We install and look after machine-tending cells, and we build most of our own equipment. I'd like us to have our own six-axis robot arm, floor-standing, without drives or controller: those stay in our cabinet, which runs on 400 V three-phase. We'd build about 60 a year. It's a mid-priced machine: it has to pay for itself, but a cell that stands still costs us more than a good part. A general machine shop will make it. They can buy work in, but there's no budget for steel moulds, and assembly is two fitters with a 500 kg hoist, so the whole arm has to stay under that.

It must carry 45 kg at 2,118 mm from the base axis to the tool face. The gripper's centre of gravity sits up to 100 mm ahead of the flange and 100 mm off its axis. Customers also hang 70 kg of valves and boxes on the turning part above the base, and 40 kg on top of the elbow. The wrist has to go half a metre deep through a 300 mm square machine door, at any roll angle. I need ±160° at the base, 220° at the elbow and ±100° of wrist bend, with at least 120°/s on the three big joints and 220°/s on the wrist. Every joint must hold its load when the power drops.

The tool face is ISO 9409-1-80-6-M8. Our floor plates are 600 mm square, with eight M20 anchors on a 500 mm circle, at 45° and 57.5° either side of the front and of the rear. Cells run from 0 to 40 °C with coolant mist and dust, so IP64. My technicians must be able to change any motor on site, with the base left bolted down.

---

## What the load asks of each joint

The worst pose is the arm stretched out level. I split the reach as 200 mm from the base axis to the shoulder, 800 to the elbow, 970 forward and 125 up to the wrist centre, and 140 to the tool face: 200 + 800 + √(970² + 125²) + 140 = 2,118 mm.

The gripper's centre of gravity lies √(240² + 100²) = 260 mm from the wrist centre. About the shoulder:

- payload: 45 × 9.81 × 2.04 m = 900 Nm
- equipment on the elbow: 40 × 9.81 × 0.88 m = 345 Nm
- the arm itself: about 144 kg at 0.86 m, 1,210 Nm, an estimate until the links are weighed

| Axis | Static need | Rated / peak | Motor and total ratio | Brake at the joint |
|---|---|---|---|---|
| 1 base | none on a level floor | 2,200 / 4,000 Nm | 18 Nm, 153:1 | 5,400 Nm |
| 2 shoulder | 2,455 Nm | 2,600 / 6,000 Nm | 18 Nm, 185:1 | 6,500 Nm |
| 3 elbow | about 915 Nm | 1,100 / 2,500 Nm | 10 Nm, 141:1 | 2,250 Nm |
| 4 roll | about 120 Nm | 165 / 500 Nm | 1.9 Nm, 120:1 | 240 Nm |
| 5 bend | about 120 Nm | 165 / 500 Nm | 1.9 Nm, 121.5:1 | 243 Nm |
| 6 flange | 44 Nm | 110 / 245 Nm | 1.9 Nm, 100.5:1 | 201 Nm |

The brake column is brake torque times ratio, without losses. The shoulder has the least margin, so weight beyond it matters most.

## Choosing the layout

| Choice | Taken | Alternative | Why it loses |
|---|---|---|---|
| Elbow drive | motor on the elbow axis | motor at the shoulder, with a parallel link | a parallelogram locks before 180° of swing; we need 220° |
| Wrist motors | three in the elbow tube | a motor in line with the bend axis | 112 mm to the fork's face plus a 180 mm motor is 292 mm from the roll axis; the door allows 150 |
| Base drive | hollow reducer, motor beside it | motor in the centre | it would block the way for six cables |
| Big links | sand castings | weldments | each would need jigs, stress relief and long welds round closed hollows; a pattern serves 60 sets a year |
| Links past the shoulder | aluminium | iron | iron weighs 2.7 times as much for the same shape, on the joint with the least margin |

The motor on the elbow weighs about 8 kg and costs the shoulder 8 × 9.81 × 0.8 = 63 Nm, part of the 1,210 Nm above.

## Getting three motions through one forearm

Motors 4, 5 and 6 stand round the forearm's axis, 35 mm out. Spur pairs of 28 and 42 teeth drive three coaxial shafts. The outer one turns the strain-wave reducer of axis 4. The other two reach mitre gears in the fork's root, then two toothed belts in its far arm. Axis 5 ends in an 81:1 reducer on the near side. Axis 6 goes on through a hollow shaft and another mitre pair to a 67:1 reducer behind the flange. No cable crosses axis 4.

The axis 5 belt sees 500 / 81 / 0.8 = 7.7 Nm at peak. On a 26-tooth pulley, 20.7 mm in pitch radius, that is 373 N against a working pull of 420 N.

The price is many small parts and a coupled wrist: rolling the forearm turns axes 5 and 6 a little, and the controller must correct it.

## Joints, screws and stops

The bought reducers bring their own main bearings, so most joints need little more than flat faces and pilot bores; the wrist bend also has a ball bearing on its far side. Twelve M16 screws on a 160 mm circle hold the upper arm. Hardened washers bear on about 375 mm² of aluminium each. At 60 kN that is 160 MPa, close to the 165 MPa at which sand-cast A356 yields even in temper T6, which the model doesn't call for yet. Friction carries 12 × 60 × 0.15 × 0.08 = 8.6 kNm against 6 kNm from the motor and at least 6.5 kNm from the brake; what settling, heat and uneven tightening leave of it is to be worked out before release.

At the floor, the shoulder's 6 kNm peak, up to 1 kNm from the weights ahead of the base axis and, with the arm upright, 4.6 × 0.55 = 2.5 kNm from the swung masses put about 10 kN on the worst anchor, little for M20. A blow on a stop is still to be added.

The elbow has a pad for each end of its travel. Each takes an estimated 500 J at about 30 kN, and is then replaced. That is 30 × 0.142 = 4.3 kNm, and the motor's inertia sends part of it through a reducer rated at 1.2 kNm: an emergency, not a working stop. The whole energy, and the reducer's share against its shock limit, must be worked out before release.

## Who makes what, and what that asks of the shape

| Pieces | Material | Process | Consequence |
|---|---|---|---|
| Base, carousel | ductile iron | cored sand casting, milled | 13 to 14 mm nominal walls, 1.2° draft |
| Upper arm, elbow, fork, tilt body | aluminium A356 | sand casting, milled | 14 mm walls in the arm, 9 mm in the elbow tube; core openings get covers |
| Adapters, gear case, extension tube, bearing cartridges | aluminium 6061-T6 | turned, then milled and drilled | concentric seats |
| Covers, clamps, stop block | aluminium 6061-T6 | milled or turned | plain outlines |
| Gears, shafts, cable sleeve, tool flange | steel 42CrMo4 | turned; gears hobbed; running surfaces hardened | shoulders and keys set positions |
| Hose hoop | stainless 304 | bent rod | two legs in one clamp |
| Gaskets | NBR | cut from 1 mm sheet | no moulds |
| Belt inspection caps | acetal | turned | held by an O-ring |

Motors, reducers, mitre gears, pulleys, belts, bearings and seals are bought.

## Cables and mist

All six motors run on 400 V, from drives in our cabinet. Each motor has one hybrid cable with its own connector coding, so no lead fits another axis. All six rise through a 92 mm sleeve in axis 1. Four go on in free loops over the shoulder and elbow, each at least 650 mm long. Laid untwisted at mid-range, the base loop twists most: 180° over at least 0.72 m, or 250° a metre at worst; the cable allows 360°.

Gear rooms, belt room, motors and plugs are sealed. The base and the elbow's hollow are open and drain downward, so this is a floor machine: hung upside down, the elbow's drain would face up.

## Building and repairing it

The axis 1 reducer is screwed under the carousel, and both go on the base. Motors 1 and 2, the shoulder reducer and the upper arm follow. The forearm is built on a bench and hung on last.

Motor 1 lifts off its seat. Motor 2, 156 mm round, leaves through a 166 mm hole in the barrel. Motor 3 has a 130 mm square flange and leaves through a 134 mm opening. For the wrist motors, 18 screws free the front of the forearm, which draws the motor pack out on a service loop of cable. That is the slowest job and needs the hoist. Every motor takes its brake out with it, so the arm is propped or slung first, and the gripper comes off before a wrist motor does.

## Check against the brief

| Target | Verdict |
|---|---|
| 2,118 mm | met |
| 45 kg, plus 40 kg on the elbow | not shown: on the estimated weights, static motor torque has only 6% in hand at the shoulder. The links must be weighed, and lightened or given a larger motor if that is used up; castings and reducer bearings to be worked out and tested |
| 70 kg on the turning part | threaded pads provided; to be tested |
| Under 500 kg | met, 417 kg calculated |
| 300 mm door, 500 mm deep | met: the wrist sweeps about 270 mm when it rolls, and the elbow starts 610 mm behind the tool face |
| ±160°, 220°, ±100° | elbow and wrist met: 250°, ±120°; base missed: it turns ±180°, but the full-speed stop that must leave it ±160° is still to be designed |
| 120 and 220°/s | to be tested: top speeds are 140°/s at the slowest big joint and 250°/s at the slowest wrist joint, but the shoulder has its rated torque only up to 78°/s, and no joint has it at the speed asked |
| Holds without power | brakes exceed every static load; to be tested |
| Floor plate, tool face | met: 560 mm base, eight 22 mm holes on 500 mm at the angles asked; M8 threads on 80 mm, 50 mm pilot, 8 mm dowel hole |
| IP64, 0 to 40 °C | to be tested; the open hollows are outside the IP64 boundary |
| Motor change on site | access provided; to be tested by two technicians |
| Mid-priced | not costed; needs quotes for 60 sets a year |

Three weak spots remain. The big motors give rated torque only to 2,400 rpm, which is 78°/s at the shoulder. Lifting the full load at 120°/s takes 2,455 × 2.09 = 5.1 kW before losses, from a 4.5 kW motor: its short-time torque and heating must be checked over a real cycle, and a larger one fitted if they fall short. The shoulder's forward buffer suits a creeping arm only, so the controller must brake before it. If it fails to, the loaded arm can strike someone. At 140°/s, or 2.44 rad/s, the arm and its loads carry at least ½ × (45 × 2.04² + 40 × 0.88² + 144 × 0.86²) × 2.44² = 970 J, about twice what an elbow pad takes. The shoulder's rear buffer can meet the same blow, and isn't proved for it either. Axis 1 has threaded seats for stops, but none fitted. At 150°/s the same masses, 200 mm further out, carry at least ½ × (45 × 2.24² + 40 × 1.08² + 144 × 1.06²) × 2.62² = 1,490 J.

Full-speed stops on these two axes are therefore missed, and no arm may be released without them. Still to be worked out are the whole energy with all loads on, the motors' inertia and torque included, then each buffer's stroke and force, and the stop block and seats that take the blow. The shoulder's stop may cost some forward travel; that of axis 1 takes some of the ±180° but must leave ±160°. The model has neither: it shows the shoulder's buffer and stop block for a creeping arm, and axis 1 with its present seats and no stop.

design.py (build123d, millimetres) builds the pieces and their assembly, and ends with product, the parts list, where each made piece names the folder of its shop programs. Its other words: bodies: what moves as one, the first standing still; joins: how the copies of a body hold; joints: a tree, each at 0 in the pose drawn; couples: gears, screws, belts and cables; cables: drawn only; order: each copy with the way it comes from, and how far; show: about six seconds of the product at work; stands: false if it is held, hung or bolted down; mounted: what a wall, door or bench holds; yearly: how many are made in a year; spec: the ratings, loads, sizes and flows of such a product; drives: what moves each axis; tools: tool points with their payload; tolerances: datums, sizes and fits that matter, by piece. Part 1 of 5:

FILE: design.py
"""Six-axis industrial robot arm, 45 kg at 2,118 mm. The arm points along -x; the upper arm stands on the +y side."""

from functools import cache
from math import acos, asin, atan2, cos, degrees, hypot, pi, radians, sin, tan
from typing import NamedTuple

from build123d import *


class Bolts(NamedTuple):
    """Socket screws, class 12.9, set with sealing thread locker: thread, length, what they clamp; then pitch circle, count and first angle, or a grid, or single places."""

    d: int
    length: int
    grip: float
    circle: float = 0
    count: int = 1
    start: float = 0
    grid: tuple = ()
    at: tuple = ()
    washer: tuple = (0, 0, 0)  # outside, bore, thickness

    @property
    def depth(self):
        return round(self.length - self.grip - self.washer[2] + 4 * PITCH[self.d])

    @property
    def counterbore(self):
        return max(SPOT[self.d], self.washer[0] + 2)

    def spots(self):
        if self.at:
            return Locations(*self.at)
        return GridLocations(*self.grid) if self.grid else PolarLocations(self.circle / 2, self.count, self.start)


class Dowels(NamedTuple):
    """Parallel pins, pressed into one piece and a slip fit in the next: diameter, length, how far they stand out, and their places.
    With a slot, the next piece has slots toward its centre for them, so much longer than wide, and their radius need not match."""

    d: int
    length: int
    proud: float
    at: tuple
    slot: float = 0

    def depth(self, pressed=False):
        return (self.length - self.proud if pressed else self.proud) + 1

    def spots(self):
        return Locations(*self.at)


class Gear(NamedTuple):
    module: float
    teeth: int
    backlash: float

    @property
    def pitch(self):
        return self.module * self.teeth

    @property
    def tip(self):
        return self.pitch + 2 * self.module


class Key(NamedTuple):
    """A parallel key to DIN 6885, and how deep it lies in its shaft."""

    width: int
    height: int
    sunk: float
    length: int

    def top(self, d):
        return d / 2 - self.sunk + self.height


class Ring(NamedTuple):
    """A retaining ring, DIN 471 on a shaft or DIN 472 in a bore: its seat, its groove's diameter, its thickness and its free rim where that is widest."""

    seat: int
    root: float
    thick: float
    rim: float

    def groove(self, face, way=1):
        """Diameter, start and end of its groove, on that side of the face that it holds."""
        return self.root, *sorted((face, face + way * (self.thick + 0.1)))


class Motor(NamedTuple):
    """A face-mounted servo motor with brake, encoder and oil seal."""

    body: int
    stator_bore: int
    length: int
    cover: int
    cover_length: int
    pilot: int
    bolts: Bolts
    shaft: int
    shaft_length: int
    key: Key
    flange: tuple = ()  # square, corner, thickness; without one, the screws go into the motor's face


class Reducer(NamedTuple):
    """Case and output as (start, (diameter, up to), ...), their bores, and the main bearings between them."""

    case: tuple
    case_bore: list
    output: tuple
    output_bore: list
    journal: int
    bearings_at: tuple
    bearing_width: int
    seal_at: float
    mark: tuple = ()  # station and angle of the zero mark on the case
    ports: tuple = ()  # plug, station and angle of each grease port in it

    @property
    def seal_width(self):
        return min(self.bearing_width / 2, 9)

    def on_case(self, z, angle):
        return on_rim(next(d for d, to, *_ in self.case[1:] if z < to), z, angle)


# ---- Links
SHOULDER_OUT, SHOULDER_UP = 200, 550
UPPER_ARM, ELBOW_OFFSET, FOREARM, HAND = 800, 125, 970, 140

# ---- Shop standards
FIT, MID_FIT, WIDE_FIT = 0.04, 0.08, 0.16  # what comes off a spigot for its seat, and off the larger ones
TIGHT = 0.06  # what a pressed piece is larger than its seat
SEAT = 0.01  # the same at ball bearings' journals (k5), and under keyed hubs
HOUSED = 0.02  # what a bearing's outer ring is larger than the seat that it is pressed into
CLOSE_FIT = 0.02  # what comes off the pilots that centre a motor on its reducer, which are turned to a gauge (g6 in H7)
FLOAT, LONG_FLOAT = 0.3, 1  # end play of a bearing that slides in its seat, and of those at the rear of the forearm's long shafts
DOWEL_SLOT = 1  # what a dowel's slot is longer than wide
RUN = 0.06  # running clearance
EDGE, LEAD = 0.5, 1  # lead-ins on turned pieces and on the castings' seats
DRAFT = 1.2
MOUTH_BLENDS, WINDOW_BLEND, PAD_BLEND, ARM_BLEND, KEEL_BLEND, POCKET_BLENDS = (6, 5), 4, 3, 8, 10, (2, 4)
GASKET_SHEET, GASKET = 1, 0.85  # as cut and as squeezed
VENT, EYE = 6.6, 10  # drain holes, and threads for lifting eyes
GREASE_PLUG, SIDE_PLUG, VENT_PLUG, BLEED_SCREW = (10, 1, 8), (12, 1.5, 12), (6, 1, 6), (4, 0.7, 6)  # thread, pitch, length: DIN 906, DIN 908, ISO 4026, ISO 7380
SPOT_FACE = 0.5  # under a head that stands on a round face
ZERO_MARK = (2, 1.5)  # two such dots face each other across each joint but axis 5, where a tick faces one, when it stands at 0
PITCH = {3: 0.5, 4: 0.7, 5: 0.8, 6: 1, 8: 1.25, 10: 1.5, 12: 1.75, 16: 2}
CLEAR = {3: 3.4, 4: 4.5, 5: 5.5, 6: 6.6, 8: 9, 10: 11, 12: 13.5, 16: 17.5}  # ISO 273, medium
SPOT = {4: 8, 5: 10, 6: 11, 8: 15, 10: 18, 12: 20, 16: 26}  # counterbores, DIN 974
HEAD = {3: (5.5, 2.5), 4: (7, 3), 5: (8.5, 4), 6: (10, 5), 8: (13, 6), 10: (16, 8), 12: (18, 10), 16: (24, 14)}  # ISO 4762: head, key
BEARINGS = {
    608: (8, 22, 7), 698: (8, 19, 6), 6001: (12, 28, 8), 61800: (10, 19, 5), 61803: (17, 26, 5), 61804: (20, 32, 7), 61805: (25, 37, 7),
    61901: (12, 24, 6), 61903: (17, 30, 7), 61904: (20, 37, 9), 61908: (40, 62, 12),
}
LIP_SEALS = {"sleeve": (100, 120, 10), "case": (28, 38, 7), "cartridge": (12, 28, 5), "trunnion": (22, 30, 4), "needle": (10, 14, 3), "tilt": (40, 62, 7)}  # shaft, seat, width
END_RING, SHAFT_RING, PULLEY_RING, GENERATOR_RING, CASE_CLIP = Ring(8, 7.6, 0.8, 10.6), Ring(10, 9.6, 1, 12.8), Ring(20, 19, 1.2, 24.2), Ring(25, 23.9, 1.2, 29.9), Ring(37, 39, 1.5, 31.8)

# ---- Base
BASE_D, BASE_RIM, BASE_HEIGHT = 560, 20, 185
NECK_D, NECK_FROM, POCKET_FLOOR = 414, 148, 56
BASE_FRONT, BASE_SIDE, BASE_LIP = 246, 270, 262
RIBS = ((22.5, 37.5, 28, 32.5), (65, 80, 70.5, 74.5), (100, 115, 105.5, 109.5))  # flanks at the neck and at the rim, degrees from the front
ANCHOR_D, ANCHOR_CIRCLE, ANCHOR_ANGLES, BASE_DOWEL = 22, 500, (45, 57.5, 122.5, 135), 20  # for M20
FOOT_BACK, FOOT_CORNER = 218, 13
BOX_WIDTH, BOX_REAR = 286, 244
BASE_WALL, BASE_DECK, BASE_BORE = 14, 20, 130
BOX_WINDOW, BOX_MIDDLE = (226, 64), 84
PANEL, PANEL_THICK, PANEL_STEP = (266, 104), 6, (3, 30)
PANEL_BOLTS = Bolts(6, 16, PANEL_THICK + GASKET, grid=(122, 84, 3, 2))
SOCKET_THREAD, SOCKET_PITCH, SOCKET_ROW, SOCKET_TAIL = 25, 36, 8, 19  # M25 x 1.5, from behind the plate
EARTH_BOLT, EARTH_NUT, EARTH_AT = Bolts(6, 12, 0, at=((0, -22),)), (10, 5.2), (160, -25)  # on the plate, and again under the deck
DECK_CLAMPS = (142, (60, -60))  # radius, angles: they grip the cables between the sockets and axis 1
STOP_SEATS = (10, 20, 173, range(20, 121, 20))  # thread, depth, height, angles: for the user's axis 1 stops, whose dog goes on the carousel's side pads
BASE_MARK_AT = 181

BIG = Motor(156, 117, 130, 155, 28, 110, Bolts(8, 16, 5, 130, 4, 45), 28, 48, Key(8, 7, 4, 32))  # IEC B14 face FT130
MIDDLE = Motor(120, 90, 130, 135, 13, 110, Bolts(8, 25, 12, 145, 4, 45), 24, 45, Key(8, 7, 4, 28), (130, 14, 12))  # 130 servo flange
SMALL = Motor(60, 37, 180, 60, 20, 40, Bolts(4, 10, 2.8, 51, 4, 45), 12, 40, Key(4, 4, 2.5, 25))
SHAFT_THREAD, SOCKET_ANGLE = (8, 20), 35
MOTOR_PILOT, SOCKET_BACK, PLUG_THREAD, PLUG_DEPTH, PLUG_LENGTH = 3, 83, 23, 8, 30  # M23 x 1 hybrid plugs
CODINGS, CODING_KEY = {1: 50, 2: 85, 3: 120, 4: 155, 5: 220, 6: 290}, (2.5, 1.8)  # degrees from the main key to each axis' own coding key; the two keys' widths
MOTOR_SEAL = (12, 6)  # the oil seal in each motor's nose: its seat over the journal, and its width

# ---- Axis 1, from the top of the base
INPUT_1, INPUT_COLLAR = 150, 166
REDUCER_1 = Reducer(
    (2, (394, 52), (432, 92), (352 - WIDE_FIT, 98)), [(340, 98)], (-6, (BASE_BORE - FIT, 0), (300 - RUN, 90)), [(100, 30), (INPUT_COLLAR, 44), (INPUT_1, 90)], 300, (14, 66), 22, 3,
    mark=(7, 0), ports=[(SIDE_PLUG, 39, angle) for angle in (180, 202.5, 247.5, 270)],
)
RATIO_1 = 35
RING_SEAT, RING_TOP, RING_PILOT = 52, 92, 352
RING_BOLTS = Bolts(16, 65, RING_TOP - RING_SEAT, 400, 16, 11.25)
BASE_BOLTS = Bolts(16, 45, BASE_DECK - 2, 220, 12, 15)
CENTRE_GEAR, PINION_1 = Gear(2, 114, 0.1), Gear(2, 26, 0.1)
GEAR_AT, GEAR_WIDTH, GEAR_BORE, GEAR_RECESS = 99, 18, 116, 152
GEAR_BOLTS = Bolts(6, 20, 11, 134, 8)
PINION_HUB, PINION_LENGTH, PINION_FROM, PINION_FACE, PINION_SET = 46, 42, 9, 20, (6, 16)
SLEEVE_D, SLEEVE_BORE, SLEEVE_FLANGE, SLEEVE_LENGTH = 100, 92, (128, 5), 152
SLEEVE_BOLTS = Bolts(4, 12, SLEEVE_FLANGE[1], 116, 6)
SLEEVE_HOLE, SLEEVE_HOOD = 106, (114, 5, 2)  # the hood's diameter, its skirt and its top
HOOD_TIGHT = 0.09  # what the hood's bore is smaller than the sleeve
MOTOR_1_ANGLE = -20
MOTOR_1_AT = Vector((CENTRE_GEAR.pitch + PINION_1.pitch) / 2, 0).rotate(Axis.Z, MOTOR_1_ANGLE)
ADAPTER_1, ADAPTER_THICK, ADAPTER_SPIGOT, ADAPTER_BORE = (212, 146), 14, (66, 6), 50
ADAPTER_1_BOLTS = Bolts(6, 20, ADAPTER_THICK, grid=(40, 184, 2, 2))  # their holes stop short of the gear room
FILLER_AT = (20, 118)  # the grease goes in here, and leaves by a plug in the ring

# ---- Carousel, heights from the floor
CUP_FOOT, CUP_FLOOR, GEAR_ROOM, CUP_WALL = BASE_HEIGHT + RING_TOP, 320, 306, 13
CUP_ROWS = ((270, -246, 246, 246), (330, -251, 245, 248), (400, -302, 243, 266), (470, -348, 242, 282), (550, -368, 242, 288), (630, -358, 236, 281), (715, -332, 226, 260))  # z, front, rear, half width
CUP_FRONT = ((-249, 262), (-254, 336), (-286, 407), (-330, 470))
CUP_TOP = ((-185, 696), (-110, 693), (-46, 655), (270, 374))
FAR_WALL, FRONT_WALL_TO = 82, -90
FAR_WALL_TOP, FAR_WALL_BEAD, FAR_WALL_RIB = ((140, 504), (18, 568)), (8, 18), (10, 32)  # the bead along its top: how far it stands in, and its depth; the rib under it
BARREL_D, BARREL_BORE, BARREL_END = 302, 274, 5
BULKHEAD, BULKHEAD_THICK, MOTOR_HOLE, MOTOR_NOTCH = -68, 13, 166, (28, 20)
BARREL_FLANGE, CABLE_HOLE, BARREL_RELIEF, BARREL_VENTS = 42, 32, (196, 7), (180, 4, 70)
DRAINS = (226, (40, 80, 115, 160, 262, 278, 294, 308))  # radius, angles; the casting is also screwed down through them
FOOT_EDGE = 1.5  # the foot's rim is cast broken
TOP_PAD, TOP_PAD_AT = (62, 215), 702
STRIP, STRIP_THICK = (56, 146), 2
STRIP_BOLTS = Bolts(3, 8, STRIP_THICK, at=((0, -13), (0, -40), (0, -68), (0, -108)))
LUG_AT, LUG_SIZE, LUG_HOLES = (-104, 681), (32, 38), (-7, -22)
PORT_AT, PORT_SIZE, PORT_LEAN = (-192, 472), (56, 28), 24
WINDOWS = (((-26, 532), (-94, 416), (24, 362)), ((2, 568), (112, 462), (54, 352)))
FAR_WINDOW = ((70, 520), (150, 452), (150, 380), (70, 380))
SIDE_PADS, SIDE_PAD, SIDE_PAD_FACE, SIDE_PAD_AT, SIDE_PAD_PITCH = 128, (66, 26), -270, 316, 20
HOLDER_AT, HOLDER_D, HOLDER_BORE, HOLDER_THICK, HOLDER_DROP = (250, -64, 404), 68, 42, 24, 52
HOLDER_PITCH = 30
HOLDER_BOLTS = Bolts(6, 30, HOLDER_THICK - 7, at=((-HOLDER_PITCH / 2, -HOLDER_DROP), (HOLDER_PITCH / 2, -HOLDER_DROP)))
BUFFER_AT, BUFFER, BUFFER_SLOPE = (-196, 161, 353), (28, 64, 18), 45
STOP_BLOCK, STOP_FOOT, STOP_FOOT_TO, STOP_BACK = (128, 194), 12, -100, -159
STOP_BOLTS = Bolts(10, 30, STOP_FOOT, at=((-140, 176), (-140, 140)))
STOP_DOWELS = Dowels(12, 24, STOP_FOOT, ((-116, 186), (-116, 140)))  # they take the buffer's thrust
REAR_BUFFER_AT, REAR_BUFFER, REAR_STUD = (76, 183), (80, 80), Bolts(12, 20, 0, at=((0, 0),))  # the arm meets it 4 degrees past its range
SHELF_CLAMP, SHELF_EARTH = (-42, 214), (12, 200)
CUP_CLAMP, CUP_CLAMP_PAD = (0, -95, CUP_FLOOR + 12), (84, 26)  # for the cables of motors 1 and 2

# ---- Axis 2, from the barrel's end
REDUCER_2 = Reducer((0, (304, 41), (252, 79)), [(252, 6.5), (232, 79)], (8, (196 - RUN, 81), (244 - FIT, 120)), [(48, 120)], 196, (10, 48), 18, 69, mark=(75, 0), ports=[(GREASE_PLUG, 8, 0)])
RATIO_2, INPUT_2_END = 185, 64
BACKPLATE_D, BACKPLATE_BORE, BACKPLATE_THICK, BACKPLATE_SEAT = 252, 150, 16, -10
BACKPLATE_BOLTS = Bolts(8, 20, 7, 224, 6)
ADAPTER_2_D, ADAPTER_2_EAR = 162, 16
ADAPTER_2_BOLTS = Bolts(6, 16, 8, 174, 4)  # a long key reaches them along the motor's sides
MOTOR_2_AT = BACKPLATE_SEAT - ADAPTER_2_BOLTS.grip
INPUT_2_BOLT = Bolts(8, 50, INPUT_2_END - MOTOR_2_AT - BIG.shaft_length)
BARREL_BOLTS = Bolts(12, 65, 41, 279, 24, 7.5)
HUB_BOLTS = Bolts(16, 50, 22, 160, 12, 15, washer=(28, 17, 2.5))  # ISO 7092

# ---- Upper arm, from axis 2
ARM_NEAR, ARM_FAR = 100, 240
ARM_RADII, ARM_CHAMFER, ARM_FAR_CHAMFER = (146, 107), (28, 26), (16, 30)
HUB_D, HUB_FACE, HUB_FLAT = 299, 96, 147
HUB_PILOT, HUB_SEAT, HUB_ROOM, HUB_MOUTH = 244, 125, 250, 200
ARM_WALL, CORE_HOLE, CORE_HOLE_AT = 14, (70, 10), 530
HUB_RELIEF, GREASE_HOLES, EYE_HOLES = (88, 7), ((-28, 0), (28, 0)), ((-70, 692), (70, 692))
HEAD_D, HEAD_FACE, HEAD_BORE, ARM_SLOPE = 226, 150, 186, (606, 680)
BOSS_AT, BOSS, BOSS_END, BOSS_BLEND = 195, (24, 28), 52, 6
HUB_COVER = (238, 5, 4)
HUB_COVER_BOLTS = Bolts(5, 14, HUB_COVER[1], 220, 8, 22.5)
CLAMPS_AT, CLAMP, CLAMP_SLOT = (190, 450), (78, 20, 48), 40
CLAMP_BOLTS, LINER_D = Bolts(6, 50, 39, 60, 2), 41
ARM_EARTH, HUB_MARK_AT, HEAD_MARK_AT = (45, 140), 130, 110
# Each buffer of axis 3 takes the 500 J of a full-speed overrun in 35 of its length, at about 30 kN, and is then renewed
RANGE_3, OVERRUN_3 = (-175, 75), 2  # the elbow's lug meets a buffer so many degrees past each end
ELBOW_STOP_R, ELBOW_BUFFER, ELBOW_BUFFER_ANGLE = 142, (56, 72, 18), 26  # across, along the stroke, thick; either side of the arm's middle

# ---- Axis 3, from the elbow's adapter seat
ELBOW_SEAT = 66
REDUCER_3 = Reducer((36, (HEAD_BORE - FIT, 84), (220, 106)), [(176, 106)], (24, (152 - RUN, 104)), [(70, 29), (40, 104)], 152, (47, 84), 14, 37)
RATIO_3, INPUT_3_END = 141, 100
INPUT_3_BOLT = Bolts(8, 70, INPUT_3_END - MIDDLE.shaft_length)
ADAPTER_3, ADAPTER_3_SPIGOT, ADAPTER_3_BORE = (220, 24), (70, 4), 42
OUTLET_3, ADAPTER_3_MARK_AT = (9, 14, 90), 20  # the grease goes in at the head cover and leaves here: drill, station, angle
ADAPTER_3_BOLTS = Bolts(10, 30, 13, 194, 12, 15)
CARRIER_BOLTS = Bolts(12, 90, 67, 124, 8, 22.5)  # they bear on the steel carrier, inside its O-ring
CARRIER_DOWEL = Dowels(10, 20, 10, ((55, 0),), DOWEL_SLOT)  # the adapter's spigot centres the carrier, and the dowel clocks it
HEAD_COVER_AT, HEAD_COVER = 106, (220, 5, 180, 12)
HEAD_BOLTS, HEAD_COUNTERBORE = Bolts(8, 30, 13.5, 203, 16, 11.25), 14  # they hold the reducer, and lie sunk in its flange
HEAD_COVER_BOLTS = Bolts(5, 14, HEAD_COVER[1], HEAD_BOLTS.circle, 8)

# ---- Elbow housing, from axis 3
TUBE_D, TUBE_FRONT, TUBE_REAR, TUBE_FLAT, TUBE_NOSE = 168, -500, 128, 79, (160, 22)
TUBE_WALL, TUBE_MOUTH, TUBE_RING, TAIL_WALL = 9, 132, 24, 17
KEEL = ((0, -474, 48, 124), (52, -474, 66, 122.5), (71, -466, 97, 117))  # y, tip x, tip z, radius at axis 3
RECESS_D, RECESS_FLOOR, MOTOR_3_HOLE = 208, -49, (134, 14)
KEEL_ROOM, ELBOW_RING = 44, 28
POCKETS, POCKET_DEPTH = (((-410, 97), (-252, 101), (-256, 8)), ((-258, 16), (-104, 80), (-127, -60))), 25
ROUND_POCKET, POCKET_WALL = (-218, 74, 32), 5
TOP_PADS, PAD_SIZE, PAD_TOP, PAD_HOLES = (-205, 95), (120, 20), 215, (96, 8)
FLAT_PADS, FLAT_PAD_FACE, FLAT_PAD_AT = ((-474, 44, 26), (-283, 34, 16)), -82, 129  # x, length, pitch of the holes
LOBE_ROWS = ((-2, 77, 8, 42), (50, 112, 32, 58), (112, 158, 57, 62))  # x, reach, half height outside and at the tube
TAIL, TAIL_FOOT = 116, -26
REAR_COVER, REAR_COVER_AT, REAR_CORNER, REAR_WALL = (114, 206, 30), 80, 22, 5
REAR_WINDOW, REAR_WINDOW_AT = (78, 116), 108
REAR_BOLTS = Bolts(5, 35, REAR_COVER[2] + GASKET - 6, grid=(98, 68, 2, 3))
TAIL_HOLE, TAIL_HOLES = 6.6, [(s * 48, z) for s in (1, -1) for z in (44, 56)]  # under the gasket: they bolt the casting down for milling
GLAND_AT, GLAND_HOLE, GLAND_BOSS, GLAND_SIZE = (-154, 127), 50, (76, 82), (72, 6, 28)  # the hole passes a plug beside three cables
GLAND_BOLTS = Bolts(5, 16, GLAND_SIZE[1], 61, 4, 45)
STOP_LUG_TOP = 98
SIDE_PLUG_AT, LOBE_PLUG_AT, PLUG_SEAT = (-152, 70), (100, -99, 180), 18
SIDE_PLUG_SUNK = 1.5  # the spot face under the keel's plug
HOOP_R, HOOP_ROD, HOOP_PLANE, HOOP_UP = 122, 10, -170, 142
HOOP_BEND, HOOP_LEG, HOOP_GAP = 15, 56, 11
HOOP_CLAMP, HOOP_CLAMP_AT, HOOP_SLOT = (30, 50, 18), -118, (HOOP_GAP + HOOP_ROD + 0.2, HOOP_ROD - 0.5)
HOOP_BOLTS = Bolts(5, 25, 12, 34, 2, 90)

# ---- Forearm, forward from the elbow's front face
EXTENSION_D, EXTENSION_LENGTH, EXTENSION_FLANGE, EXTENSION_WAIST = 150, 165, (158, 14), (132, 46)
EXTENSION_SPIGOT, EXTENSION_BORES = 6, (104, 120)
EXTENSION_BOLTS = Bolts(6, 25, EXTENSION_FLANGE[1], 145, 18, 10)
REDUCER_4 = Reducer(
    (-5, (EXTENSION_BORES[1] - FIT, 0), (152, 16), (152, 16.5), (138, 39, "cone"), (124, 76)), [(LIP_SEALS["case"][1], 2), (32, 3), (105, 30), (114, 76)],
    (4, (104, 35), (100 - RUN, 77), (122, 83)), [(102, 31), (40, 73), (44, 83)], 100, (36, 56), 10, 68,
    mark=(72, 90), ports=[(GREASE_PLUG, 8, 0), (BLEED_SCREW, 51, 268), (BLEED_SCREW, 51, 280)],
)
WAVE_GENERATOR = (6, (40, 14), (100, 30))  # size 40
RATIO_4 = 80
COLLAR_BOLTS = Bolts(6, 30, 16, 136, 18, 10)
WRIST_WHEEL, WRIST_PINION, WRIST_FACE = Gear(1, 42, 0.06), Gear(1, 28, 0.06), 10
WRIST_CENTRES = (WRIST_WHEEL.pitch + WRIST_PINION.pitch) / 2
WRIST_MOTORS_AT, WRIST_MOTOR_ANGLES = -79, {4: 270, 5: 30, 6: 150}
CARRIER_D, CARRIER_THICK, CARRIER_RIM, MOTOR_SHAFT_HOLE = 130, 13, 7, 24
CASE_BORE, CASE_FLOOR, CASE_SPIGOT, CASE_PORTS = 102, 63, 10, ((21, 330), (43, 90))  # inlet and outlet, each behind a cap in the elbow: station, angle
PACK_CIRCLE, PACK_ANGLES = 117, (-45, 45)  # either side of each motor
PACK_BOLTS = Bolts(5, 90, 73, at=[Vector(PACK_CIRCLE / 2, 0).rotate(Axis.Z, a + b) for a in WRIST_MOTOR_ANGLES.values() for b in PACK_ANGLES])
CASE_DOWEL = Dowels(5, 14, 6, [Vector(PACK_CIRCLE / 2, 0).rotate(Axis.Z, 210)])  # it keeps motor 4 in line with its pinion's bearing
WHEELS, WHEEL_BOSS, WHEEL_BOSSES = {6: (14, 13), 5: (27, 18), 4: (45, 17.8)}, 1.2, {6: 1, 5: 1, 4: 1.5}  # from the motor faces: start, length; a boss bears on the next bearing's inner ring, or on a retaining ring
CASE_SPACER = (27, 2)  # between the rear ring of shaft 4 and its bearing, it passes inside the ring of the gear case
STUB_SEAT, STUB_COLLAR, STUB_PRESS = 14, 15, 0.03  # the journal in the free end of the axis 4 pinion
WHEEL_HUB, WRIST_PINION_HUB, WRIST_PINION_FROM, WRIST_PINION_SET = 34, 22, 13.5, 4
SHAFTS, SHAFT_BODIES = {4: (25, 19), 5: (17, 11), 6: (10, 0)}, {4: 28, 5: 18, 6: 9.8}  # seats and bore; the diameter between the seats
SHAFT_NOSE, RING_END = (16.8, 14), 3  # past its gear's apex, shaft 5 carries a needle bearing for shaft 6; how far a shaft runs on past the face that its ring holds
THIN_KEY, FLAT_KEY, INPUT_KEY = Key(3, 3, 1.8, 12), Key(5, 3, 1.8, 10), Key(3, 3, 1.8, 20)
PILOT_D, PILOT_SEAT, PILOT_LENGTH = 44, 10, 28

# ---- Fork, from the wrist centre
FORK_HALF, FORK_NEAR, FORK_FAR, FORK_CHAMFER, FORK_FAR_CHAMFER = 55, -112, 116, (13, 24), 3
FORK_REAR, FORK_FLANGE, FORK_STEP = 222, (116, 204), (102, 217)
FORK_PLAN = ((0, 102, 206, -54), (32, 101, 204, -50), (55, 90, 178, -25))  # z; x where the near arm turns in; x and y where that slope meets the back
FORK_GAP = ((0, -88, 62, 100, 50), (21, -88.5, 62.6, 100.6, 50), (56, -90, 92, 127, 71))  # z, near, far, back, far corner
FORK_NEAR_CORNER, NEAR_SEAT, FAR_SEAT, SEAT_D = 50, -86, 58, 102
NEAR_CAP, NEAR_WEB, NEAR_PAIR, PULL_THREAD = (52, 7), 9, 51, 5
NEAR_BOLTS = Bolts(8, 25, NEAR_WEB, at=[Vector(18, 0).rotate(Axis.Z, a + s * NEAR_PAIR / 2) for a in (60, 180, 300) for s in (1, -1)], washer=(15, 8.4, 1.6))  # ISO 7092
NEAR_DOWELS = Dowels(8, 20, NEAR_WEB, [Vector(21, 0).rotate(Axis.Z, a) for a in (0, 120, 240)], DOWEL_SLOT)  # between the pairs of screws, they centre axis 5 and share its torque
FORK_BOLTS = Bolts(10, 35, 20, grid=(48, 68, 2, 2), washer=(20, 10.5, 2))
FORK_DOWEL = Dowels(8, 20, 10, ((43, 0),), DOWEL_SLOT)  # the pilot centres the fork, the dowel clocks it, and the screws' grip carries the torque
FORK_OUTLET, FORK_OUTLET_DEPTH = (100, 28, 16), 21  # the grease of the axis 4 reducer and the mitre gears leaves here
FORK_MARK_AT, NOSE_TICK = 210, (2, 0.3, 0.7)  # the zero marks of axes 4 and 5: the tick's width, and its ends as shares of the nose's chamfer
ROOT_HOLLOW, ROOT_HOLLOW_HALF = ((112, -6), (112, -86), (186, -44), (186, -6)), 18
TOP_CAPS, TOP_CAP, TOP_CAP_LIP = ((144, 98), (113, 83)), (33, 2, 20, 8), (29, 0.8)
CAP_PLAY, CAP_LEAD = 0.1, (2, 20)  # the lead-in for a top cap's O-ring: length, angle
MARK_PLATE, MARK_AT, MARK_LINE = (44, 68, 2), 60, 38
MARK_BOLTS = Bolts(4, 8, MARK_PLATE[2], 40, 2, 90)
CROSS_AT = {5: 174, 6: 129}  # HTD 480-5M and 360-5M, each 2 longer than the way round its pulleys
BELT_FLOOR, BELT_ROOM, BELT_BAY, BELT_CORNER = 68, 66, (106, 198), 11
BELT_WAIST, WAIST_FLOOR = (-25, 20), 73.5
BELT_COVER, BELT_COVER_THICK, BELT_COVER_EDGE, BELT_COVER_POCKET = (51, 177, 202, 29), 8, 3, (30, 190, 5)  # the pocket: from, to, depth
COVER_DOWELS = Dowels(5, 16, 8, ((-12, 42), (-12, -42)))  # they centre the cover's bearing on axis 5
TAIL_SHOULDER, TAIL_CAP = (19, 2), (48, 6, 4.5)  # in the cover, under the tilt shaft's bearing; the cap over it: diameter, thickness, hollow
TAIL_JOURNAL = BEARINGS[608][0] - CLOSE_FIT  # no anvil reaches the tilt shaft: its bearing slides on, and medium-strength retaining compound keeps the inner ring from creeping
TAIL_BOLTS = Bolts(4, 12, TAIL_CAP[1], 37, 3, 60)
BELT_COVER_BOLTS = Bolts(4, 16, BELT_COVER_THICK + GASKET, at=[(x, s * y) for x, y in ((-37, 23), (22, 42), (124, 42), (174, 42)) for s in (1, -1)])
IDLER, IDLER_HUB, IDLER_COLLAR, IDLER_THROW = (32, 18), (17, 20), (19, 1.5), 4  # turning the eccentric hub takes up from 1 to 3.5 of belt
IDLERS_AT, IDLER_TURNS = {5: (55, 26), 6: (97, 23)}, {5: -13, 6: 17}  # each hub's screw, and how the hub is set
IDLER_POCKETS, IDLER_CORNER = {5: (38, 77, 47), 6: (80, 118, 44)}, 17  # from, to, and how far out
IDLER_BOLT = Bolts(5, 35, IDLER_HUB[1], at=((0, 0),), washer=(10, 5.3, 1))
NOSE_BEARING_AT, NOSE_CAP, ROOT_ROOM, ACCESS_PLUG = 104, (30, 2, 24, 18), 110, (119, 6)  # the cap: head, its thickness, spigot, hollow
NOSE_FLANGE, NOSE_SPACER = (22, 1.5), (23, 1)  # F698: its flange bears on a spacer, which is ground to set the mesh of shaft 6
NOSE_SEAT = NOSE_BEARING_AT + NOSE_FLANGE[1] + NOSE_SPACER[1]
MITRE, MITRE_FACE, MITRE_BACK, MITRE_HUB = Gear(1.5, 24, 0.12), 7.5, 28, 26
CARTRIDGE_D, CARTRIDGE_FROM, CARTRIDGE_FLANGE, CARTRIDGE_FLATS, TRUNNION_D = 40, 30, (62, 5), 42, 42
CARTRIDGE_BOLTS = Bolts(5, 14, CARTRIDGE_FLANGE[1], 51, 2, 90)
CARTRIDGE_NOSE, SLEEVE_RING_AT = 34, 61
SHAFT_FROM, NEEDLES, HUB_SCREW, HUB_SCREW_AT = 14, (14, 10), 3, 24  # HK1010
SPACERS = {12: 15, 17: 21, 20: 23}  # bore: outside; they lead a mitre gear's thrust into its bearing, and set its backlash
PULLEY_D, PULLEY_TEETH, PULLEY_WIDTH, PULLEYS_AT, BELT = {5: 40.2, 6: 30.7}, {5: 26, 6: 20}, 20.5, {6: 74, 5: 95.5}, (15, 1.7)  # HTD 5M-15
PULLEY_FLANGE, PULLEY_BOSS, PULLEY_RECESS = 1.5, 24, (31, 3)  # 17.5 between the flanges; the recess clears the hollow pulley's ring

# ---- Tilt body and flange, from the wrist centre
TILT_D, TILT_FAR, TILT_NEAR, TILT_FRONT, TILT_NECK = 90, 56, -58, 88, 100
TILT_FLANGES, TILT_FLANGE_THICK = (132, 126), 15
TILT_BORE, TILT_SHOULDER = 66, (56, 2)  # as cast, it passes the far bearing; the shoulder between that and its seal
TILT_SHOULDER_AT = TILT_FAR - LIP_SEALS["tilt"][2] - TILT_SHOULDER[1]
TILT_SEAT_AT = TILT_SHOULDER_AT - BEARINGS[61908][2]
TILT_CLIP, TILT_LAND = Ring(62, 65, 2, 54), 7  # it holds the far bearing against the shoulder; how far the seat runs on past the bearing
TILT_CLIP_GROOVE, TILT_SEAT_FROM = TILT_CLIP.groove(TILT_SEAT_AT, -1), TILT_SEAT_AT - TILT_LAND
INPUT_5_COLLAR, FEED_HOLES = (28, -20), (6, 36, 6)
REDUCER_5 = Reducer((-28, (92 - FIT, 0), (132, 6), (108, 24)), [(22, -24.5), (84, 24)], (-24, (70 - RUN, 24.5), (100, 28)), [(INPUT_5_COLLAR[0] + 1, INPUT_5_COLLAR[1]), (22, 2), (0, 28)], 70, (-22, 6), 9, 17, mark=(21, 180), ports=[(VENT_PLUG, 16, 315)])
REDUCER_6 = Reducer((-9, (96 - FIT, 0), (126, 6), (104, 30)), [(88, 30)], (-7, (74 - RUN, 31)), [(22, 9), (0, 28), (60, 31)], 74, (-6, 13), 8, 23, mark=(27, 90), ports=[(VENT_PLUG, 22, 45)])
RATIO_5, RATIO_6 = 81, 67
TILT_5_BOLTS, TILT_6_BOLTS = Bolts(5, 14, 6, 120, 16, 11.25), Bolts(5, 14, 6, 114, 16, 11.25)
FLANGE_D, FLANGE_THICK, FLANGE_PILOT, FLANGE_CIRCLE = 100, 21, (50, 6), 80  # ISO 9409-1-80-6-M8
FLANGE_COLLAR, FLANGE_SPIGOT, FLANGE_CAP, CAP_JACK = (104, 10), (60, 3), 3.5, (4, 19.5, 240)  # a screw jacks the cap out: thread, radius, angle
FLANGE_RELIEF = 0.5  # the spigot's face bears under the screws, and the collar stands clear of the carrier's rim
TOOL_DOWEL, TOOL_DOWEL_AT = (8, 10), 210
TOOL_BOLTS = Bolts(8, 12, 0, at=[Vector(FLANGE_CIRCLE / 2, 0).rotate(Axis.Z, a) for a in range(0, 360, 30) if a != TOOL_DOWEL_AT])  # the standard's six, and five between
FLANGE_BOLTS = Bolts(8, 16, 3, 33, 6, 30)
FLANGE_DOWEL = Dowels(6, 12, 6, ((25, 0),), DOWEL_SLOT)

# ---- O-rings (bore, cord), each in a face groove
O_RINGS = {
    "ring": (358, 4), "sleeve": (103, 2), "adapter": (76, 3), "motor": (143, 3), "spigot": (153, 2), "backplate": (201, 3), "barrel": (255, 3),
    "hub": (100, 3), "carrier": (142, 2), "head": (180, 2), "wrist motor": (28, 2), "collar": (122, 2), "fork": (54, 2), "tilt 5": (98, 2), "tilt 6": (99, 2),
    "tail": (26, 1.5),
}
# ---- and round a spigot (bore, cord, the seat that it seals in)
SPIGOT_RINGS = {"case": (99.5, 1.5, CASE_BORE), "cartridge": (36.5, 2, CARTRIDGE_D), "trunnion": (38.5, 2, TRUNNION_D), "cap": (17.5, 1.5, TOP_CAP[2]), "flange": (47.5, 1.5, FLANGE_PILOT[0])}

# ---- Cables: one hybrid cable a motor
CABLE_D = {1: 16, 2: 16, 3: 14, 4: 11, 5: 11, 6: 11}
TWINS, BUNDLE = {1: (9.5, 0), 2: (9.5, 180)}, {3: (10.5, 45), 4: (10.5, 315), 5: (10.5, 135), 6: (10.5, 225)}  # radius and angle of each in its pair or bundle
RISERS = (-12, 290), (22, 310)  # where the pair and the bundle stand in the sleeve of axis 1, and how high they rise in it

# ---- Joint frames: z lies along the axis
SHOULDER = Vector(-SHOULDER_OUT, 0, SHOULDER_UP)
ELBOW = SHOULDER + (0, 0, UPPER_ARM)
WRIST = ELBOW + (-FOREARM, 0, ELBOW_OFFSET)
TO_FAR, TO_NEAR = Location(Plane((0, 0, 0), (1, 0, 0), (0, 1, 0))), Location(Plane.XZ)
TO_FRONT, TO_REAR = Location(Plane((0, 0, 0), (0, 1, 0), (-1, 0, 0))), Location(Plane.YZ)
FLIP, OVER = Rot(180, 0, 0), Rot(0, 180, 0)


# ---------------------------------------------------------------- Features that many pieces share
def up(z):
    return Pos(0, 0, z)


def outline(points, plane=Plane.XY, corner=0):
    """A closed sketch through the points, its corners rounded."""
    points = [tuple(p)[:2] for p in points]
    if sum(a[0] * b[1] - b[0] * a[1] for a, b in zip(points, points[1:] + points[:1])) < 0:
        points.reverse()
    with BuildSketch(plane) as sketch:
        Polygon(*points, align=None)
        if corner:
            fillet(sketch.vertices(), corner)
    return sketch.sketch


def side(y):
    """The plane across the arm at y: its x and y are the piece's x and z."""
    return Plane.XZ.offset(-y)


def on_rim(d, z, angle=0):
    """The frame that looks out of a round face."""
    return up(z) * Rot(0, 0, angle) * TO_REAR * up(d / 2)


def half_section(start, *outside, bore=(), edge=EDGE):
    """Half the section of a round piece along z, from steps (diameter, up to), with its outside corners chamfered."""

    def flank(steps):
        points, z = [], start
        for d, to, *cone in steps:
            points += [(d / 2, to)] if cone else [(d / 2, z), (d / 2, to)]
            z = to
        return points

    corners = flank(outside) + flank(bore or [(0, outside[-1][1])])[::-1]
    corners = [Vector(p) for k, p in enumerate(corners) if p != corners[k - 1]]
    points = []
    for before, here, after in zip(corners[-1:] + corners, corners, corners[1:] + corners[:1]):
        back, on = before - here, after - here
        turn = on.normalized().cross(back.normalized()).Z
        if turn > 0.9 and here.X and edge and min(back.length, on.length) > 0.4:
            size = min(edge, 0.4 * back.length, 0.4 * on.length)
            points += [here + back.normalized() * size, here + on.normalized() * size]
        elif abs(turn) > 1e-6:
            points.append(here)
    return outline(points, Plane.XZ)


def turn(*steps, at=Location(), mode=Mode.ADD, **how):
    """Revolves a stepped section about the z axis of a frame."""
    revolve(at * half_section(*steps, **how), Axis(at), mode=mode)


def hole(d, depth, lead=0):
    """Holes down from the current locations, with a lead-in."""
    Cylinder(d / 2, depth, align=(Align.CENTER, Align.CENTER, Align.MAX), mode=Mode.SUBTRACT)
    if lead:
        Cone(d / 2, d / 2 + lead, lead, align=(Align.CENTER, Align.CENTER, Align.MAX), mode=Mode.SUBTRACT)


def ring_lead(d, length, angle):
    """The slender cone that leads an O-ring into a bore, down from the current locations."""
    Cone(d / 2, d / 2 + length * tan(radians(angle)), length, align=(Align.CENTER, Align.CENTER, Align.MAX), mode=Mode.SUBTRACT)


def tapped(bolts, face, depth=None):
    with Locations(face), bolts.spots():
        hole(bolts.d, depth or bolts.depth)


def clearance(bolts, face, thick=None):
    """Clearance holes from a face, counterbored down to the screws' grip if the piece is thicker."""
    with Locations(face), bolts.spots():
        hole(CLEAR[bolts.d], thick or bolts.grip)
        if thick and thick > bolts.grip:
            hole(bolts.counterbore, thick - bolts.grip)


def dowel_slots(dowels):
    with BuildSketch(mode=Mode.PRIVATE) as slots:
        for x, y, *_ in dowels.at:
            with Locations((x, y)):
                SlotOverall(dowels.d + dowels.slot, dowels.d, rotation=degrees(atan2(y, x)))
    return slots.sketch


def dowelled(dowels, face, pressed=False):
    if dowels.slot and not pressed:
        extrude(face * dowel_slots(dowels), -dowels.depth(), mode=Mode.SUBTRACT)
    else:
        with Locations(face), dowels.spots():
            hole(dowels.d, dowels.depth(pressed))


def zero_marks(*frames):
    with Locations(*frames):
        hole(*ZERO_MARK)


def cut_outs(bolts):
    """Clearance holes in the current sketch."""
    with bolts.spots():
        Circle(CLEAR[bolts.d] / 2, mode=Mode.SUBTRACT)


def fits(bearing, pressed=False):
    """Journal (k5), seat (H7 where the ring slides, N7 where it is pressed) and width for a ball bearing; small rings take half the interference."""
    bore, d, width = BEARINGS[bearing]
    return bore + (SEAT if bore >= 10 else SEAT / 2), d - pressed * (HOUSED if d >= 30 else HOUSED / 2), width


def groove_size(ring):
    """Middle diameter, width and depth of an O-ring's face groove: 23% squeeze."""
    bore, cord = O_RINGS[ring]
    return bore + cord, cord + 1, round(0.77 * cord, 2)


def groove(ring, face):
    d, width, depth = groove_size(ring)
    turn(-depth, (d + width, 0), bore=[(d - width, 0)], edge=0, at=face, mode=Mode.SUBTRACT)


def spigot_groove_size(ring, middle):
    """Root diameter, start and end of an O-ring's groove round a spigot: 23% squeeze."""
    _, cord, seat = SPIGOT_RINGS[ring]
    width = round(1.35 * cord, 1)
    return round(seat - 2 * 0.77 * cord, 1), middle - width / 2, middle + width / 2


def round_groove(root, start, end):
    turn(start, (root + 8, end), bore=[(root, end)], edge=0, mode=Mode.SUBTRACT)


def bore_groove(root, start, end, at=Location()):
    turn(start, (root, end), edge=0, at=at, mode=Mode.SUBTRACT)


def keyway(key, d, start, end):
    """A hub's keyway, on +x."""
    with Locations(up(start)):
        Box(key.top(d) + 0.1, key.width, end - start, align=(Align.MIN, Align.CENTER, Align.MIN), mode=Mode.SUBTRACT)


def key_shape(key, d, middle):
    with BuildSketch(Plane.YZ.offset(d / 2 - key.sunk)) as sketch:
        with Locations((0, middle)):
            SlotOverall(key.length, key.width, rotation=90)
    return sketch.sketch


def key_seat(key, d, *middles):
    for middle in middles:
        extrude(key_shape(key, d, middle), key.height, mode=Mode.SUBTRACT)


def flank_points(gear, teeth):
    """One flank of a 20 degree involute tooth, as (radius, half angle), from root to tip."""
    pitch = gear.module * teeth / 2
    base, root, tip = pitch * cos(radians(20)), pitch - 1.25 * gear.module, pitch + gear.module
    involute = lambda r: tan(a := acos(min(base / r, 1))) - a
    half = (pi * gear.module / 2 - gear.backlash) / (2 * pitch) + involute(pitch)
    return [(r := root + (tip - root) * k / 5, half - involute(r)) for k in range(6)]


def tooth_gaps(gear):
    """All that lies outside a spur gear's teeth; a tooth stands on +x."""
    flank, step = flank_points(gear, gear.teeth), 2 * pi / gear.teeth
    flank.append((flank[-1][0] + 0.2, flank[-1][1] - 0.1 / flank[-1][0]))
    sides = [[(r * cos(a), r * sin(a)) for r, a in flank], [(r * cos(step - a), r * sin(step - a)) for r, a in flank]]
    with BuildSketch() as gap:
        with BuildLine():
            for points in sides:
                Spline(*points)
            for k in (0, -1):
                Line(sides[0][k], sides[1][k])
        make_face()
    with BuildSketch() as gaps:
        with PolarLocations(0, gear.teeth):
            add(gap.sketch)
    return gaps.sketch


def teeth(gear, start, end):
    extrude(up(start) * tooth_gaps(gear), end - start, dir=(0, 0, 1), mode=Mode.SUBTRACT)


def polar(r, angle):
    """A point of the base, by its angle from the front toward the near side."""
    return -r * cos(radians(angle)), -r * sin(radians(angle))


def cut_square(plane, size, corner):
    """A square with its corners cut off."""
    with BuildSketch(plane) as square:
        Rectangle(size, size)
        chamfer(vertices(), corner)
    return square.sketch


def drafted(length):
    return length * tan(radians(DRAFT))


# ---------------------------------------------------------------- Base
ANCHORS = [polar(ANCHOR_CIRCLE / 2, s * a) for a in ANCHOR_ANGLES for s in (1, -1)]
BASE_DOWELS = [polar(ANCHOR_CIRCLE / 2, a) for a in (90, -90)]
PANEL_FACE = Pos(BOX_REAR, 0, BOX_MIDDLE) * TO_REAR
EARTH_FACE = Pos(*EARTH_AT, BASE_HEIGHT - BASE_DECK) * FLIP
DECK_CLAMP_FACES = [Rot(0, 0, angle) * Pos(DECK_CLAMPS[0], 0, BASE_HEIGHT - BASE_DECK) * FLIP for angle in DECK_CLAMPS[1]]
STOP_SEAT_FACES, BASE_MARK = [on_rim(NECK_D, STOP_SEATS[2], angle) for angle in STOP_SEATS[3]], on_rim(NECK_D - 1.5, BASE_MARK_AT)
FEET = [(s * a, s * b, s * flare) for a, b, flare in ((*ANCHOR_ANGLES[:2], 15), (*ANCHOR_ANGLES[2:], 9), (89, 91, 8)) for s in (1, -1)]


def foot_recess(first, last, flare):
    """The flat that the anchors' heads bear on, open to the rim."""
    back, out = 4 * flare / abs(flare), BASE_D / 2 + 26
    corners = [polar(FOOT_BACK, first - back), polar(FOOT_BACK, last + back), polar(out, last + flare), polar(out, first - flare)]
    return outline(corners, Plane.XY.offset(BASE_RIM), FOOT_CORNER)


@cache
def base_shell():
    rim, neck = BASE_D / 2, NECK_D / 2
    with BuildPart() as ribs:
        for top_a, top_b, foot_a, foot_b in RIBS:
            for s in (1, -1):
                top, foot = [polar(neck - 2, s * a) for a in (top_a, top_b)], [polar(rim, s * a) for a in (foot_a, foot_b)]
                back = [polar(neck - 6, s * a) for a in (top_b, top_a)]
                extrude(outline([top[0], *foot, top[1], *back], Plane.XY.offset(NECK_FROM + 4)), -NECK_FROM, taper=-DRAFT)
        revolve(outline([(0, 10), (rim - 1, 10), (rim - 1, BASE_RIM), (neck - 1, NECK_FROM + 2), (0, NECK_FROM + 2)], Plane.XZ), mode=Mode.INTERSECT)
    with BuildPart() as shell:
        revolve(outline([(0, 0), (rim, 0), (rim - drafted(BASE_RIM), BASE_RIM), (rim - 8, BASE_RIM + 1), (neck, POCKET_FLOOR + 1), (0, POCKET_FLOOR + 1)], Plane.XZ))
        # The front pocket falls further, to a straight edge and a thin lip
        front = [(-BASE_D, 5), (-BASE_LIP, 5), (-BASE_FRONT - 1, 8), (-BASE_FRONT, BASE_RIM - 2), (-neck + 17, POCKET_FLOOR + 2), (-BASE_D, POCKET_FLOOR + 2)]
        with BuildPart(mode=Mode.SUBTRACT):
            extrude(outline(front, Plane.XZ), rim, both=True)
            flanks = [polar(neck - 8, RIBS[0][0] + 5), polar(rim + 12, RIBS[0][2] + 2), (-BASE_D, -rim / 2)]
            extrude(outline(flanks + [(x, -y) for x, y in flanks[::-1]]), NECK_FROM, taper=-DRAFT, mode=Mode.INTERSECT)
        revolve(outline([(0, 2), (neck + 3.5, 2), (neck + 1, NECK_FROM - 1), (neck - 0.3, NECK_FROM + 1), (neck - 1.1, BASE_HEIGHT), (0, BASE_HEIGHT)], Plane.XZ))
        add(ribs.part)
        with BuildSketch(Plane.XY.offset(NECK_FROM)):
            with Locations((BOX_REAR / 2, 0)):
                RectangleRounded(BOX_REAR + 20, BOX_WIDTH - 4, 10)
        extrude(amount=-NECK_FROM + 4, taper=-DRAFT)
        plan = [(-BASE_LIP, 50), (-BASE_FRONT, 136), (-BASE_FRONT, BASE_SIDE + 1), (BASE_D, BASE_SIDE + 1)]
        extrude(outline(plan + [(x, -y) for x, y in plan[::-1]]), BASE_HEIGHT + 1, taper=DRAFT, mode=Mode.INTERSECT)
        split(bisect_by=Plane.YZ.offset(BOX_REAR + PANEL_STEP[0]), keep=Keep.BOTTOM)
        for foot in FEET:
            extrude(foot_recess(*foot), POCKET_FLOOR - BASE_RIM + 4, taper=-2, mode=Mode.SUBTRACT)
    return shell.part

@cache
def base_room():
    """The hollow under the deck, and the connector box's."""
    inner, deck = NECK_D / 2 - BASE_WALL, BASE_HEIGHT - BASE_DECK
    with BuildPart() as room:
        revolve(outline([(0, -1), (inner + 20, -1), (inner + 18, 7), (inner + 2, 26), (inner - 1, deck - 10), (inner - 11, deck), (0, deck)], Plane.XZ))
        with BuildSketch(Plane.YZ.offset(BOX_REAR / 4)):
            with Locations((0, BOX_MIDDLE - 4)):
                RectangleRounded(BOX_WIDTH - 2 * BASE_WALL - 2, 2 * (NECK_FROM - BOX_MIDDLE - BASE_WALL + 4), 10)
        extrude(amount=BOX_REAR * 3 / 4 - BASE_WALL - 2)
        with BuildSketch(Plane.YZ.offset(BOX_REAR - 30)):
            with Locations((0, BOX_MIDDLE)):
                RectangleRounded(*BOX_WINDOW, 10)
        extrude(amount=40)
    return room.part


def make_base():
    with BuildPart() as base:
        add(base_shell())
        add(base_room(), mode=Mode.SUBTRACT)
        with Locations((BOX_REAR, 0, PANEL_STEP[1])):
            Box(10, BASE_D, BASE_HEIGHT, align=(Align.MIN, Align.CENTER, Align.MIN), mode=Mode.SUBTRACT)
        with Locations(up(BASE_RIM)):
            with Locations(*ANCHORS):
                hole(ANCHOR_D, BASE_RIM)
            with Locations(*BASE_DOWELS):
                hole(BASE_DOWEL, BASE_RIM)
        with Locations(up(BASE_HEIGHT)):
            hole(BASE_BORE, BASE_DECK, LEAD)
        clearance(BASE_BOLTS, up(BASE_HEIGHT - BASE_DECK) * FLIP, BASE_DECK)
        tapped(PANEL_BOLTS, PANEL_FACE)
        with Locations(EARTH_FACE):
            hole(EARTH_BOLT.d, EARTH_BOLT.depth)
        for face in DECK_CLAMP_FACES:
            tapped(CLAMP_BOLTS, face)
        with Locations(*STOP_SEAT_FACES):
            hole(*STOP_SEATS[:2])
        zero_marks(BASE_MARK)
    return base.part


# ---------------------------------------------------------------- Carousel, in the base's coordinates
BARREL = Pos(SHOULDER) * TO_FAR * up(BARREL_END)
CABLE_WAY = BARREL * up(MOTOR_2_AT - SOCKET_BACK) * Rot(0, 0, SOCKET_ANGLE) * TO_REAR
SIDE_PAD_HOLES = [(s * SIDE_PADS / 2, SIDE_PAD_AT + k * SIDE_PAD_PITCH) for s in (1, -1) for k in (-1, 0, 1)]
DRAIN_HOLES = [Vector(DRAINS[0], 0).rotate(Axis.Z, a) for a in DRAINS[1]]
STRIP_FACE = Pos(-SHOULDER_OUT, BARREL_END, TOP_PAD_AT)
HOLDER_FACE = Pos(HOLDER_AT) * TO_REAR
REAR_BUFFER_FACE, SHELF_EARTH_FACE = Pos(*REAR_BUFFER_AT, CUP_FLOOR), Pos(*SHELF_EARTH, CUP_FLOOR)


def cup_skin(wall):
    with BuildPart() as skin:
        for z, front, rear, half in CUP_ROWS:
            with BuildSketch(Plane.XY.offset(z)):
                with Locations(((front + rear) / 2, 0)):
                    Ellipse((rear - front) / 2 - wall, half - wall)
        loft()
    return skin.part


@cache
def barrel():
    """The shoulder barrel with its top pad and lug, before the cup's skin trims its mouth."""
    length = BARREL_D + 10
    with BuildPart() as part:
        turn(-length, (BARREL_D - 2 * drafted(length), -length + 1), (BARREL_D, 0, "cone"), edge=0, at=BARREL)
        with BuildSketch(Plane.XY.offset(TOP_PAD_AT - 16)):
            Polygon(*[(-SHOULDER_OUT + s * (TOP_PAD[0] / 2 + 2 - drafted(y)), BARREL_END - y) for s, y in ((-1, 0), (-1, TOP_PAD[1]), (1, TOP_PAD[1]), (1, 0))], align=None)
            fillet(vertices().group_by(Axis.Y)[0], 16)
        extrude(amount=16)
        with BuildSketch(side(BARREL_END)):
            with Locations((LUG_AT[0], LUG_AT[1] - 22)):
                RectangleRounded(LUG_SIZE[0], 44, 5)
        extrude(amount=LUG_SIZE[1], taper=DRAFT)
    return part.part


def holder_pad():
    with BuildPart() as pad:
        with BuildSketch(Plane.XZ):
            with Locations((HOLDER_AT[0] - 14, HOLDER_AT[2] - HOLDER_DROP)):
                RectangleRounded(38, 30, 4)
        extrude(amount=-HOLDER_AT[1] + HOLDER_PITCH, taper=DRAFT)
    return pad.part


def far_wall_view(y):
    foot, tail = CUP_FRONT[0][1], CUP_TOP[3]
    with BuildSketch(side(y)) as view:
        with BuildLine():
            rise = Polyline(FAR_WALL_TOP[1], (FAR_WALL_TOP[1][0], foot), (tail[0], foot), tail, FAR_WALL_TOP[0])
            TangentArc(*FAR_WALL_TOP, tangent=rise % 1)
        make_face()
    return view.sketch


@cache
def carousel_shell():
    reach, foot, tail = BARREL_D, CUP_FRONT[0][1], CUP_TOP[3]
    with BuildPart() as shell:
        # The cup in side view: the near side, the far wall, and the shelf under the upper arm
        with BuildSketch(side(BARREL_END)):
            with BuildLine():
                Polyline(CUP_TOP[2], tail, (tail[0], foot), CUP_FRONT[0])
                Spline(*CUP_FRONT)
                Polyline(CUP_FRONT[-1], (-SHOULDER_OUT, SHOULDER_UP), CUP_TOP[0])
                ThreePointArc(*CUP_TOP[:3])
            make_face()
        extrude(amount=reach, taper=DRAFT)
        extrude(far_wall_view(BARREL_END), BARREL_END - FAR_WALL, taper=DRAFT)
        with Locations((0, BARREL_END, CUP_FLOOR)):
            Box(2 * reach, reach, CUP_FLOOR - foot, align=(Align.CENTER, Align.MIN, Align.MAX))
        add(barrel())
        add(cup_skin(0), mode=Mode.INTERSECT)
        fillet([e for e in edges() if e.length > 100 and (e @ 0.5).Y < -100 and max((e @ 0).Z, (e @ 1).Z) > CUP_TOP[2][1] - 10 and abs((e % 0.5).Y) < 0.9], MOUTH_BLENDS[0])
        with BuildSketch(side(SIDE_PAD_FACE)):
            with Locations(*[(s * SIDE_PADS / 2, SIDE_PAD_AT) for s in (1, -1)]):
                SlotOverall(*SIDE_PAD, rotation=90)
        extrude(amount=-42, taper=-6)
        fillet(edges().filter_by_position(Axis.Y, SIDE_PAD_FACE - 0.01, SIDE_PAD_FACE + 0.01).filter_by_position(Axis.Z, 0, SHOULDER_UP / 1.5), PAD_BLEND)
        add(holder_pad())
        split(bisect_by=Plane.XY.offset(CUP_FOOT))
    return shell.part


@cache
def cup_room():
    """The cup's hollow, open upward, before the barrel takes its share."""
    front, top = [(x + CUP_WALL + 3, z) for x, z in CUP_FRONT[1:]], CUP_ROWS[-1][0] - 5
    with BuildPart() as room:
        view = [(front[0][0] - 2, CUP_FLOOR), *front, (-SHOULDER_OUT, SHOULDER_UP), (CUP_TOP[0][0] + 20, top), (BARREL_D, top), (BARREL_D, CUP_FLOOR)]
        extrude(outline(view, side(BARREL_END - CUP_WALL - 5)), BARREL_D)
        for x, z in ((FRONT_WALL_TO, CUP_FLOOR), (CUP_TOP[0][0], SHOULDER_UP)):
            with Locations((x, FAR_WALL - CUP_WALL, z)):
                Box(2 * BARREL_D, FAR_WALL + 20, top - z, align=(Align.MIN, Align.MAX, Align.MIN))
        add(cup_skin(CUP_WALL), mode=Mode.INTERSECT)
        # The far wall has a bead along its top, and a rib under the bead's bend
        (proud, deep), (x, z) = FAR_WALL_BEAD, FAR_WALL_TOP[0]
        inside = FAR_WALL - CUP_WALL - proud
        extrude(far_wall_view(inside) - Pos(-1, 0, -deep) * far_wall_view(inside), CUP_WALL, dir=(0, 1, 0), mode=Mode.SUBTRACT)
        with Locations((x, inside, z - deep / 2)):
            Box(FAR_WALL_RIB[0], CUP_WALL, FAR_WALL_RIB[1] - deep / 2, align=(Align.CENTER, Align.MIN, Align.MAX), mode=Mode.SUBTRACT)
    return room.part


@cache
def barrel_room():
    mouth, seat = BULKHEAD - BARREL_END, BACKPLATE_SEAT - BARREL_RELIEF[1]
    with BuildPart() as room:
        steps = (BARREL_BORE - 10, -BARREL_D - 19), (BARREL_BORE, mouth, "cone"), (MOTOR_HOLE, mouth + BULKHEAD_THICK), (BARREL_BORE - 4, -BARREL_FLANGE), (MOTOR_HOLE, seat), (BARREL_RELIEF[0], 12)
        turn(-BARREL_D - 20, *steps, edge=3, at=BARREL)
        with BuildSketch(Plane(BARREL)), ADAPTER_2_BOLTS.spots():
            SlotOverall(*MOTOR_NOTCH, rotation=90)
        extrude(amount=mouth - 4)
        with BuildSketch(Plane.YZ.offset(-SHOULDER_OUT)):
            with Locations(Location(PORT_AT, PORT_LEAN)):
                Ellipse(*PORT_SIZE)
        extrude(amount=BARREL_D / 2 + 8)
        turn(MOTOR_HOLE / 2, (CABLE_HOLE, BARREL_D / 2 + 8), edge=0, at=CABLE_WAY)
    return room.part


@cache
def cup_windows():
    with BuildPart() as windows:
        for corners in WINDOWS:
            extrude(outline(corners, side(-190), 9), 120, taper=-2)
        extrude(outline(FAR_WINDOW, side(FAR_WALL - 30), 10), -40, taper=-2)
        add(barrel(), mode=Mode.SUBTRACT)
    return windows.part


@cache
def carousel_casting():
    with BuildPart() as casting:
        add(carousel_shell())
        add(barrel_room(), mode=Mode.SUBTRACT)
        fillet(edges().filter_by(lambda e: e.is_closed and e.center().Y < -100).sort_by(SortBy.LENGTH)[-1], MOUTH_BLENDS[1])
        add([cup_room() - barrel(), cup_windows()], mode=Mode.SUBTRACT)
        # The rims of both windows are blended on the cup's skin, and that of the oval port on both faces of the barrel
        by_area = faces().sort_by(SortBy.AREA)
        windows = by_area.filter_by(GeomType.BSPLINE)[-1].inner_wires().filter_by(lambda rim: not rim.edges()[0].is_closed and rim.center().Z > CUP_TOP[3][1])
        port = [face.inner_wires().sort_by(SortBy.LENGTH)[-1] for face in by_area.filter_by(GeomType.CONE)[-2:]]
        fillet([edge for rim in (*windows, *port) for edge in rim.edges()], WINDOW_BLEND)
        with BuildSketch(Plane(CUP_CLAMP)):
            RectangleRounded(*CUP_CLAMP_PAD, 5)
        extrude(amount=CUP_FLOOR - CUP_CLAMP[2] - 1, taper=-5)
        chamfer(faces().filter_by(Plane.XY).sort_by(Axis.Z)[0].edges(), FOOT_EDGE)
    return casting.part
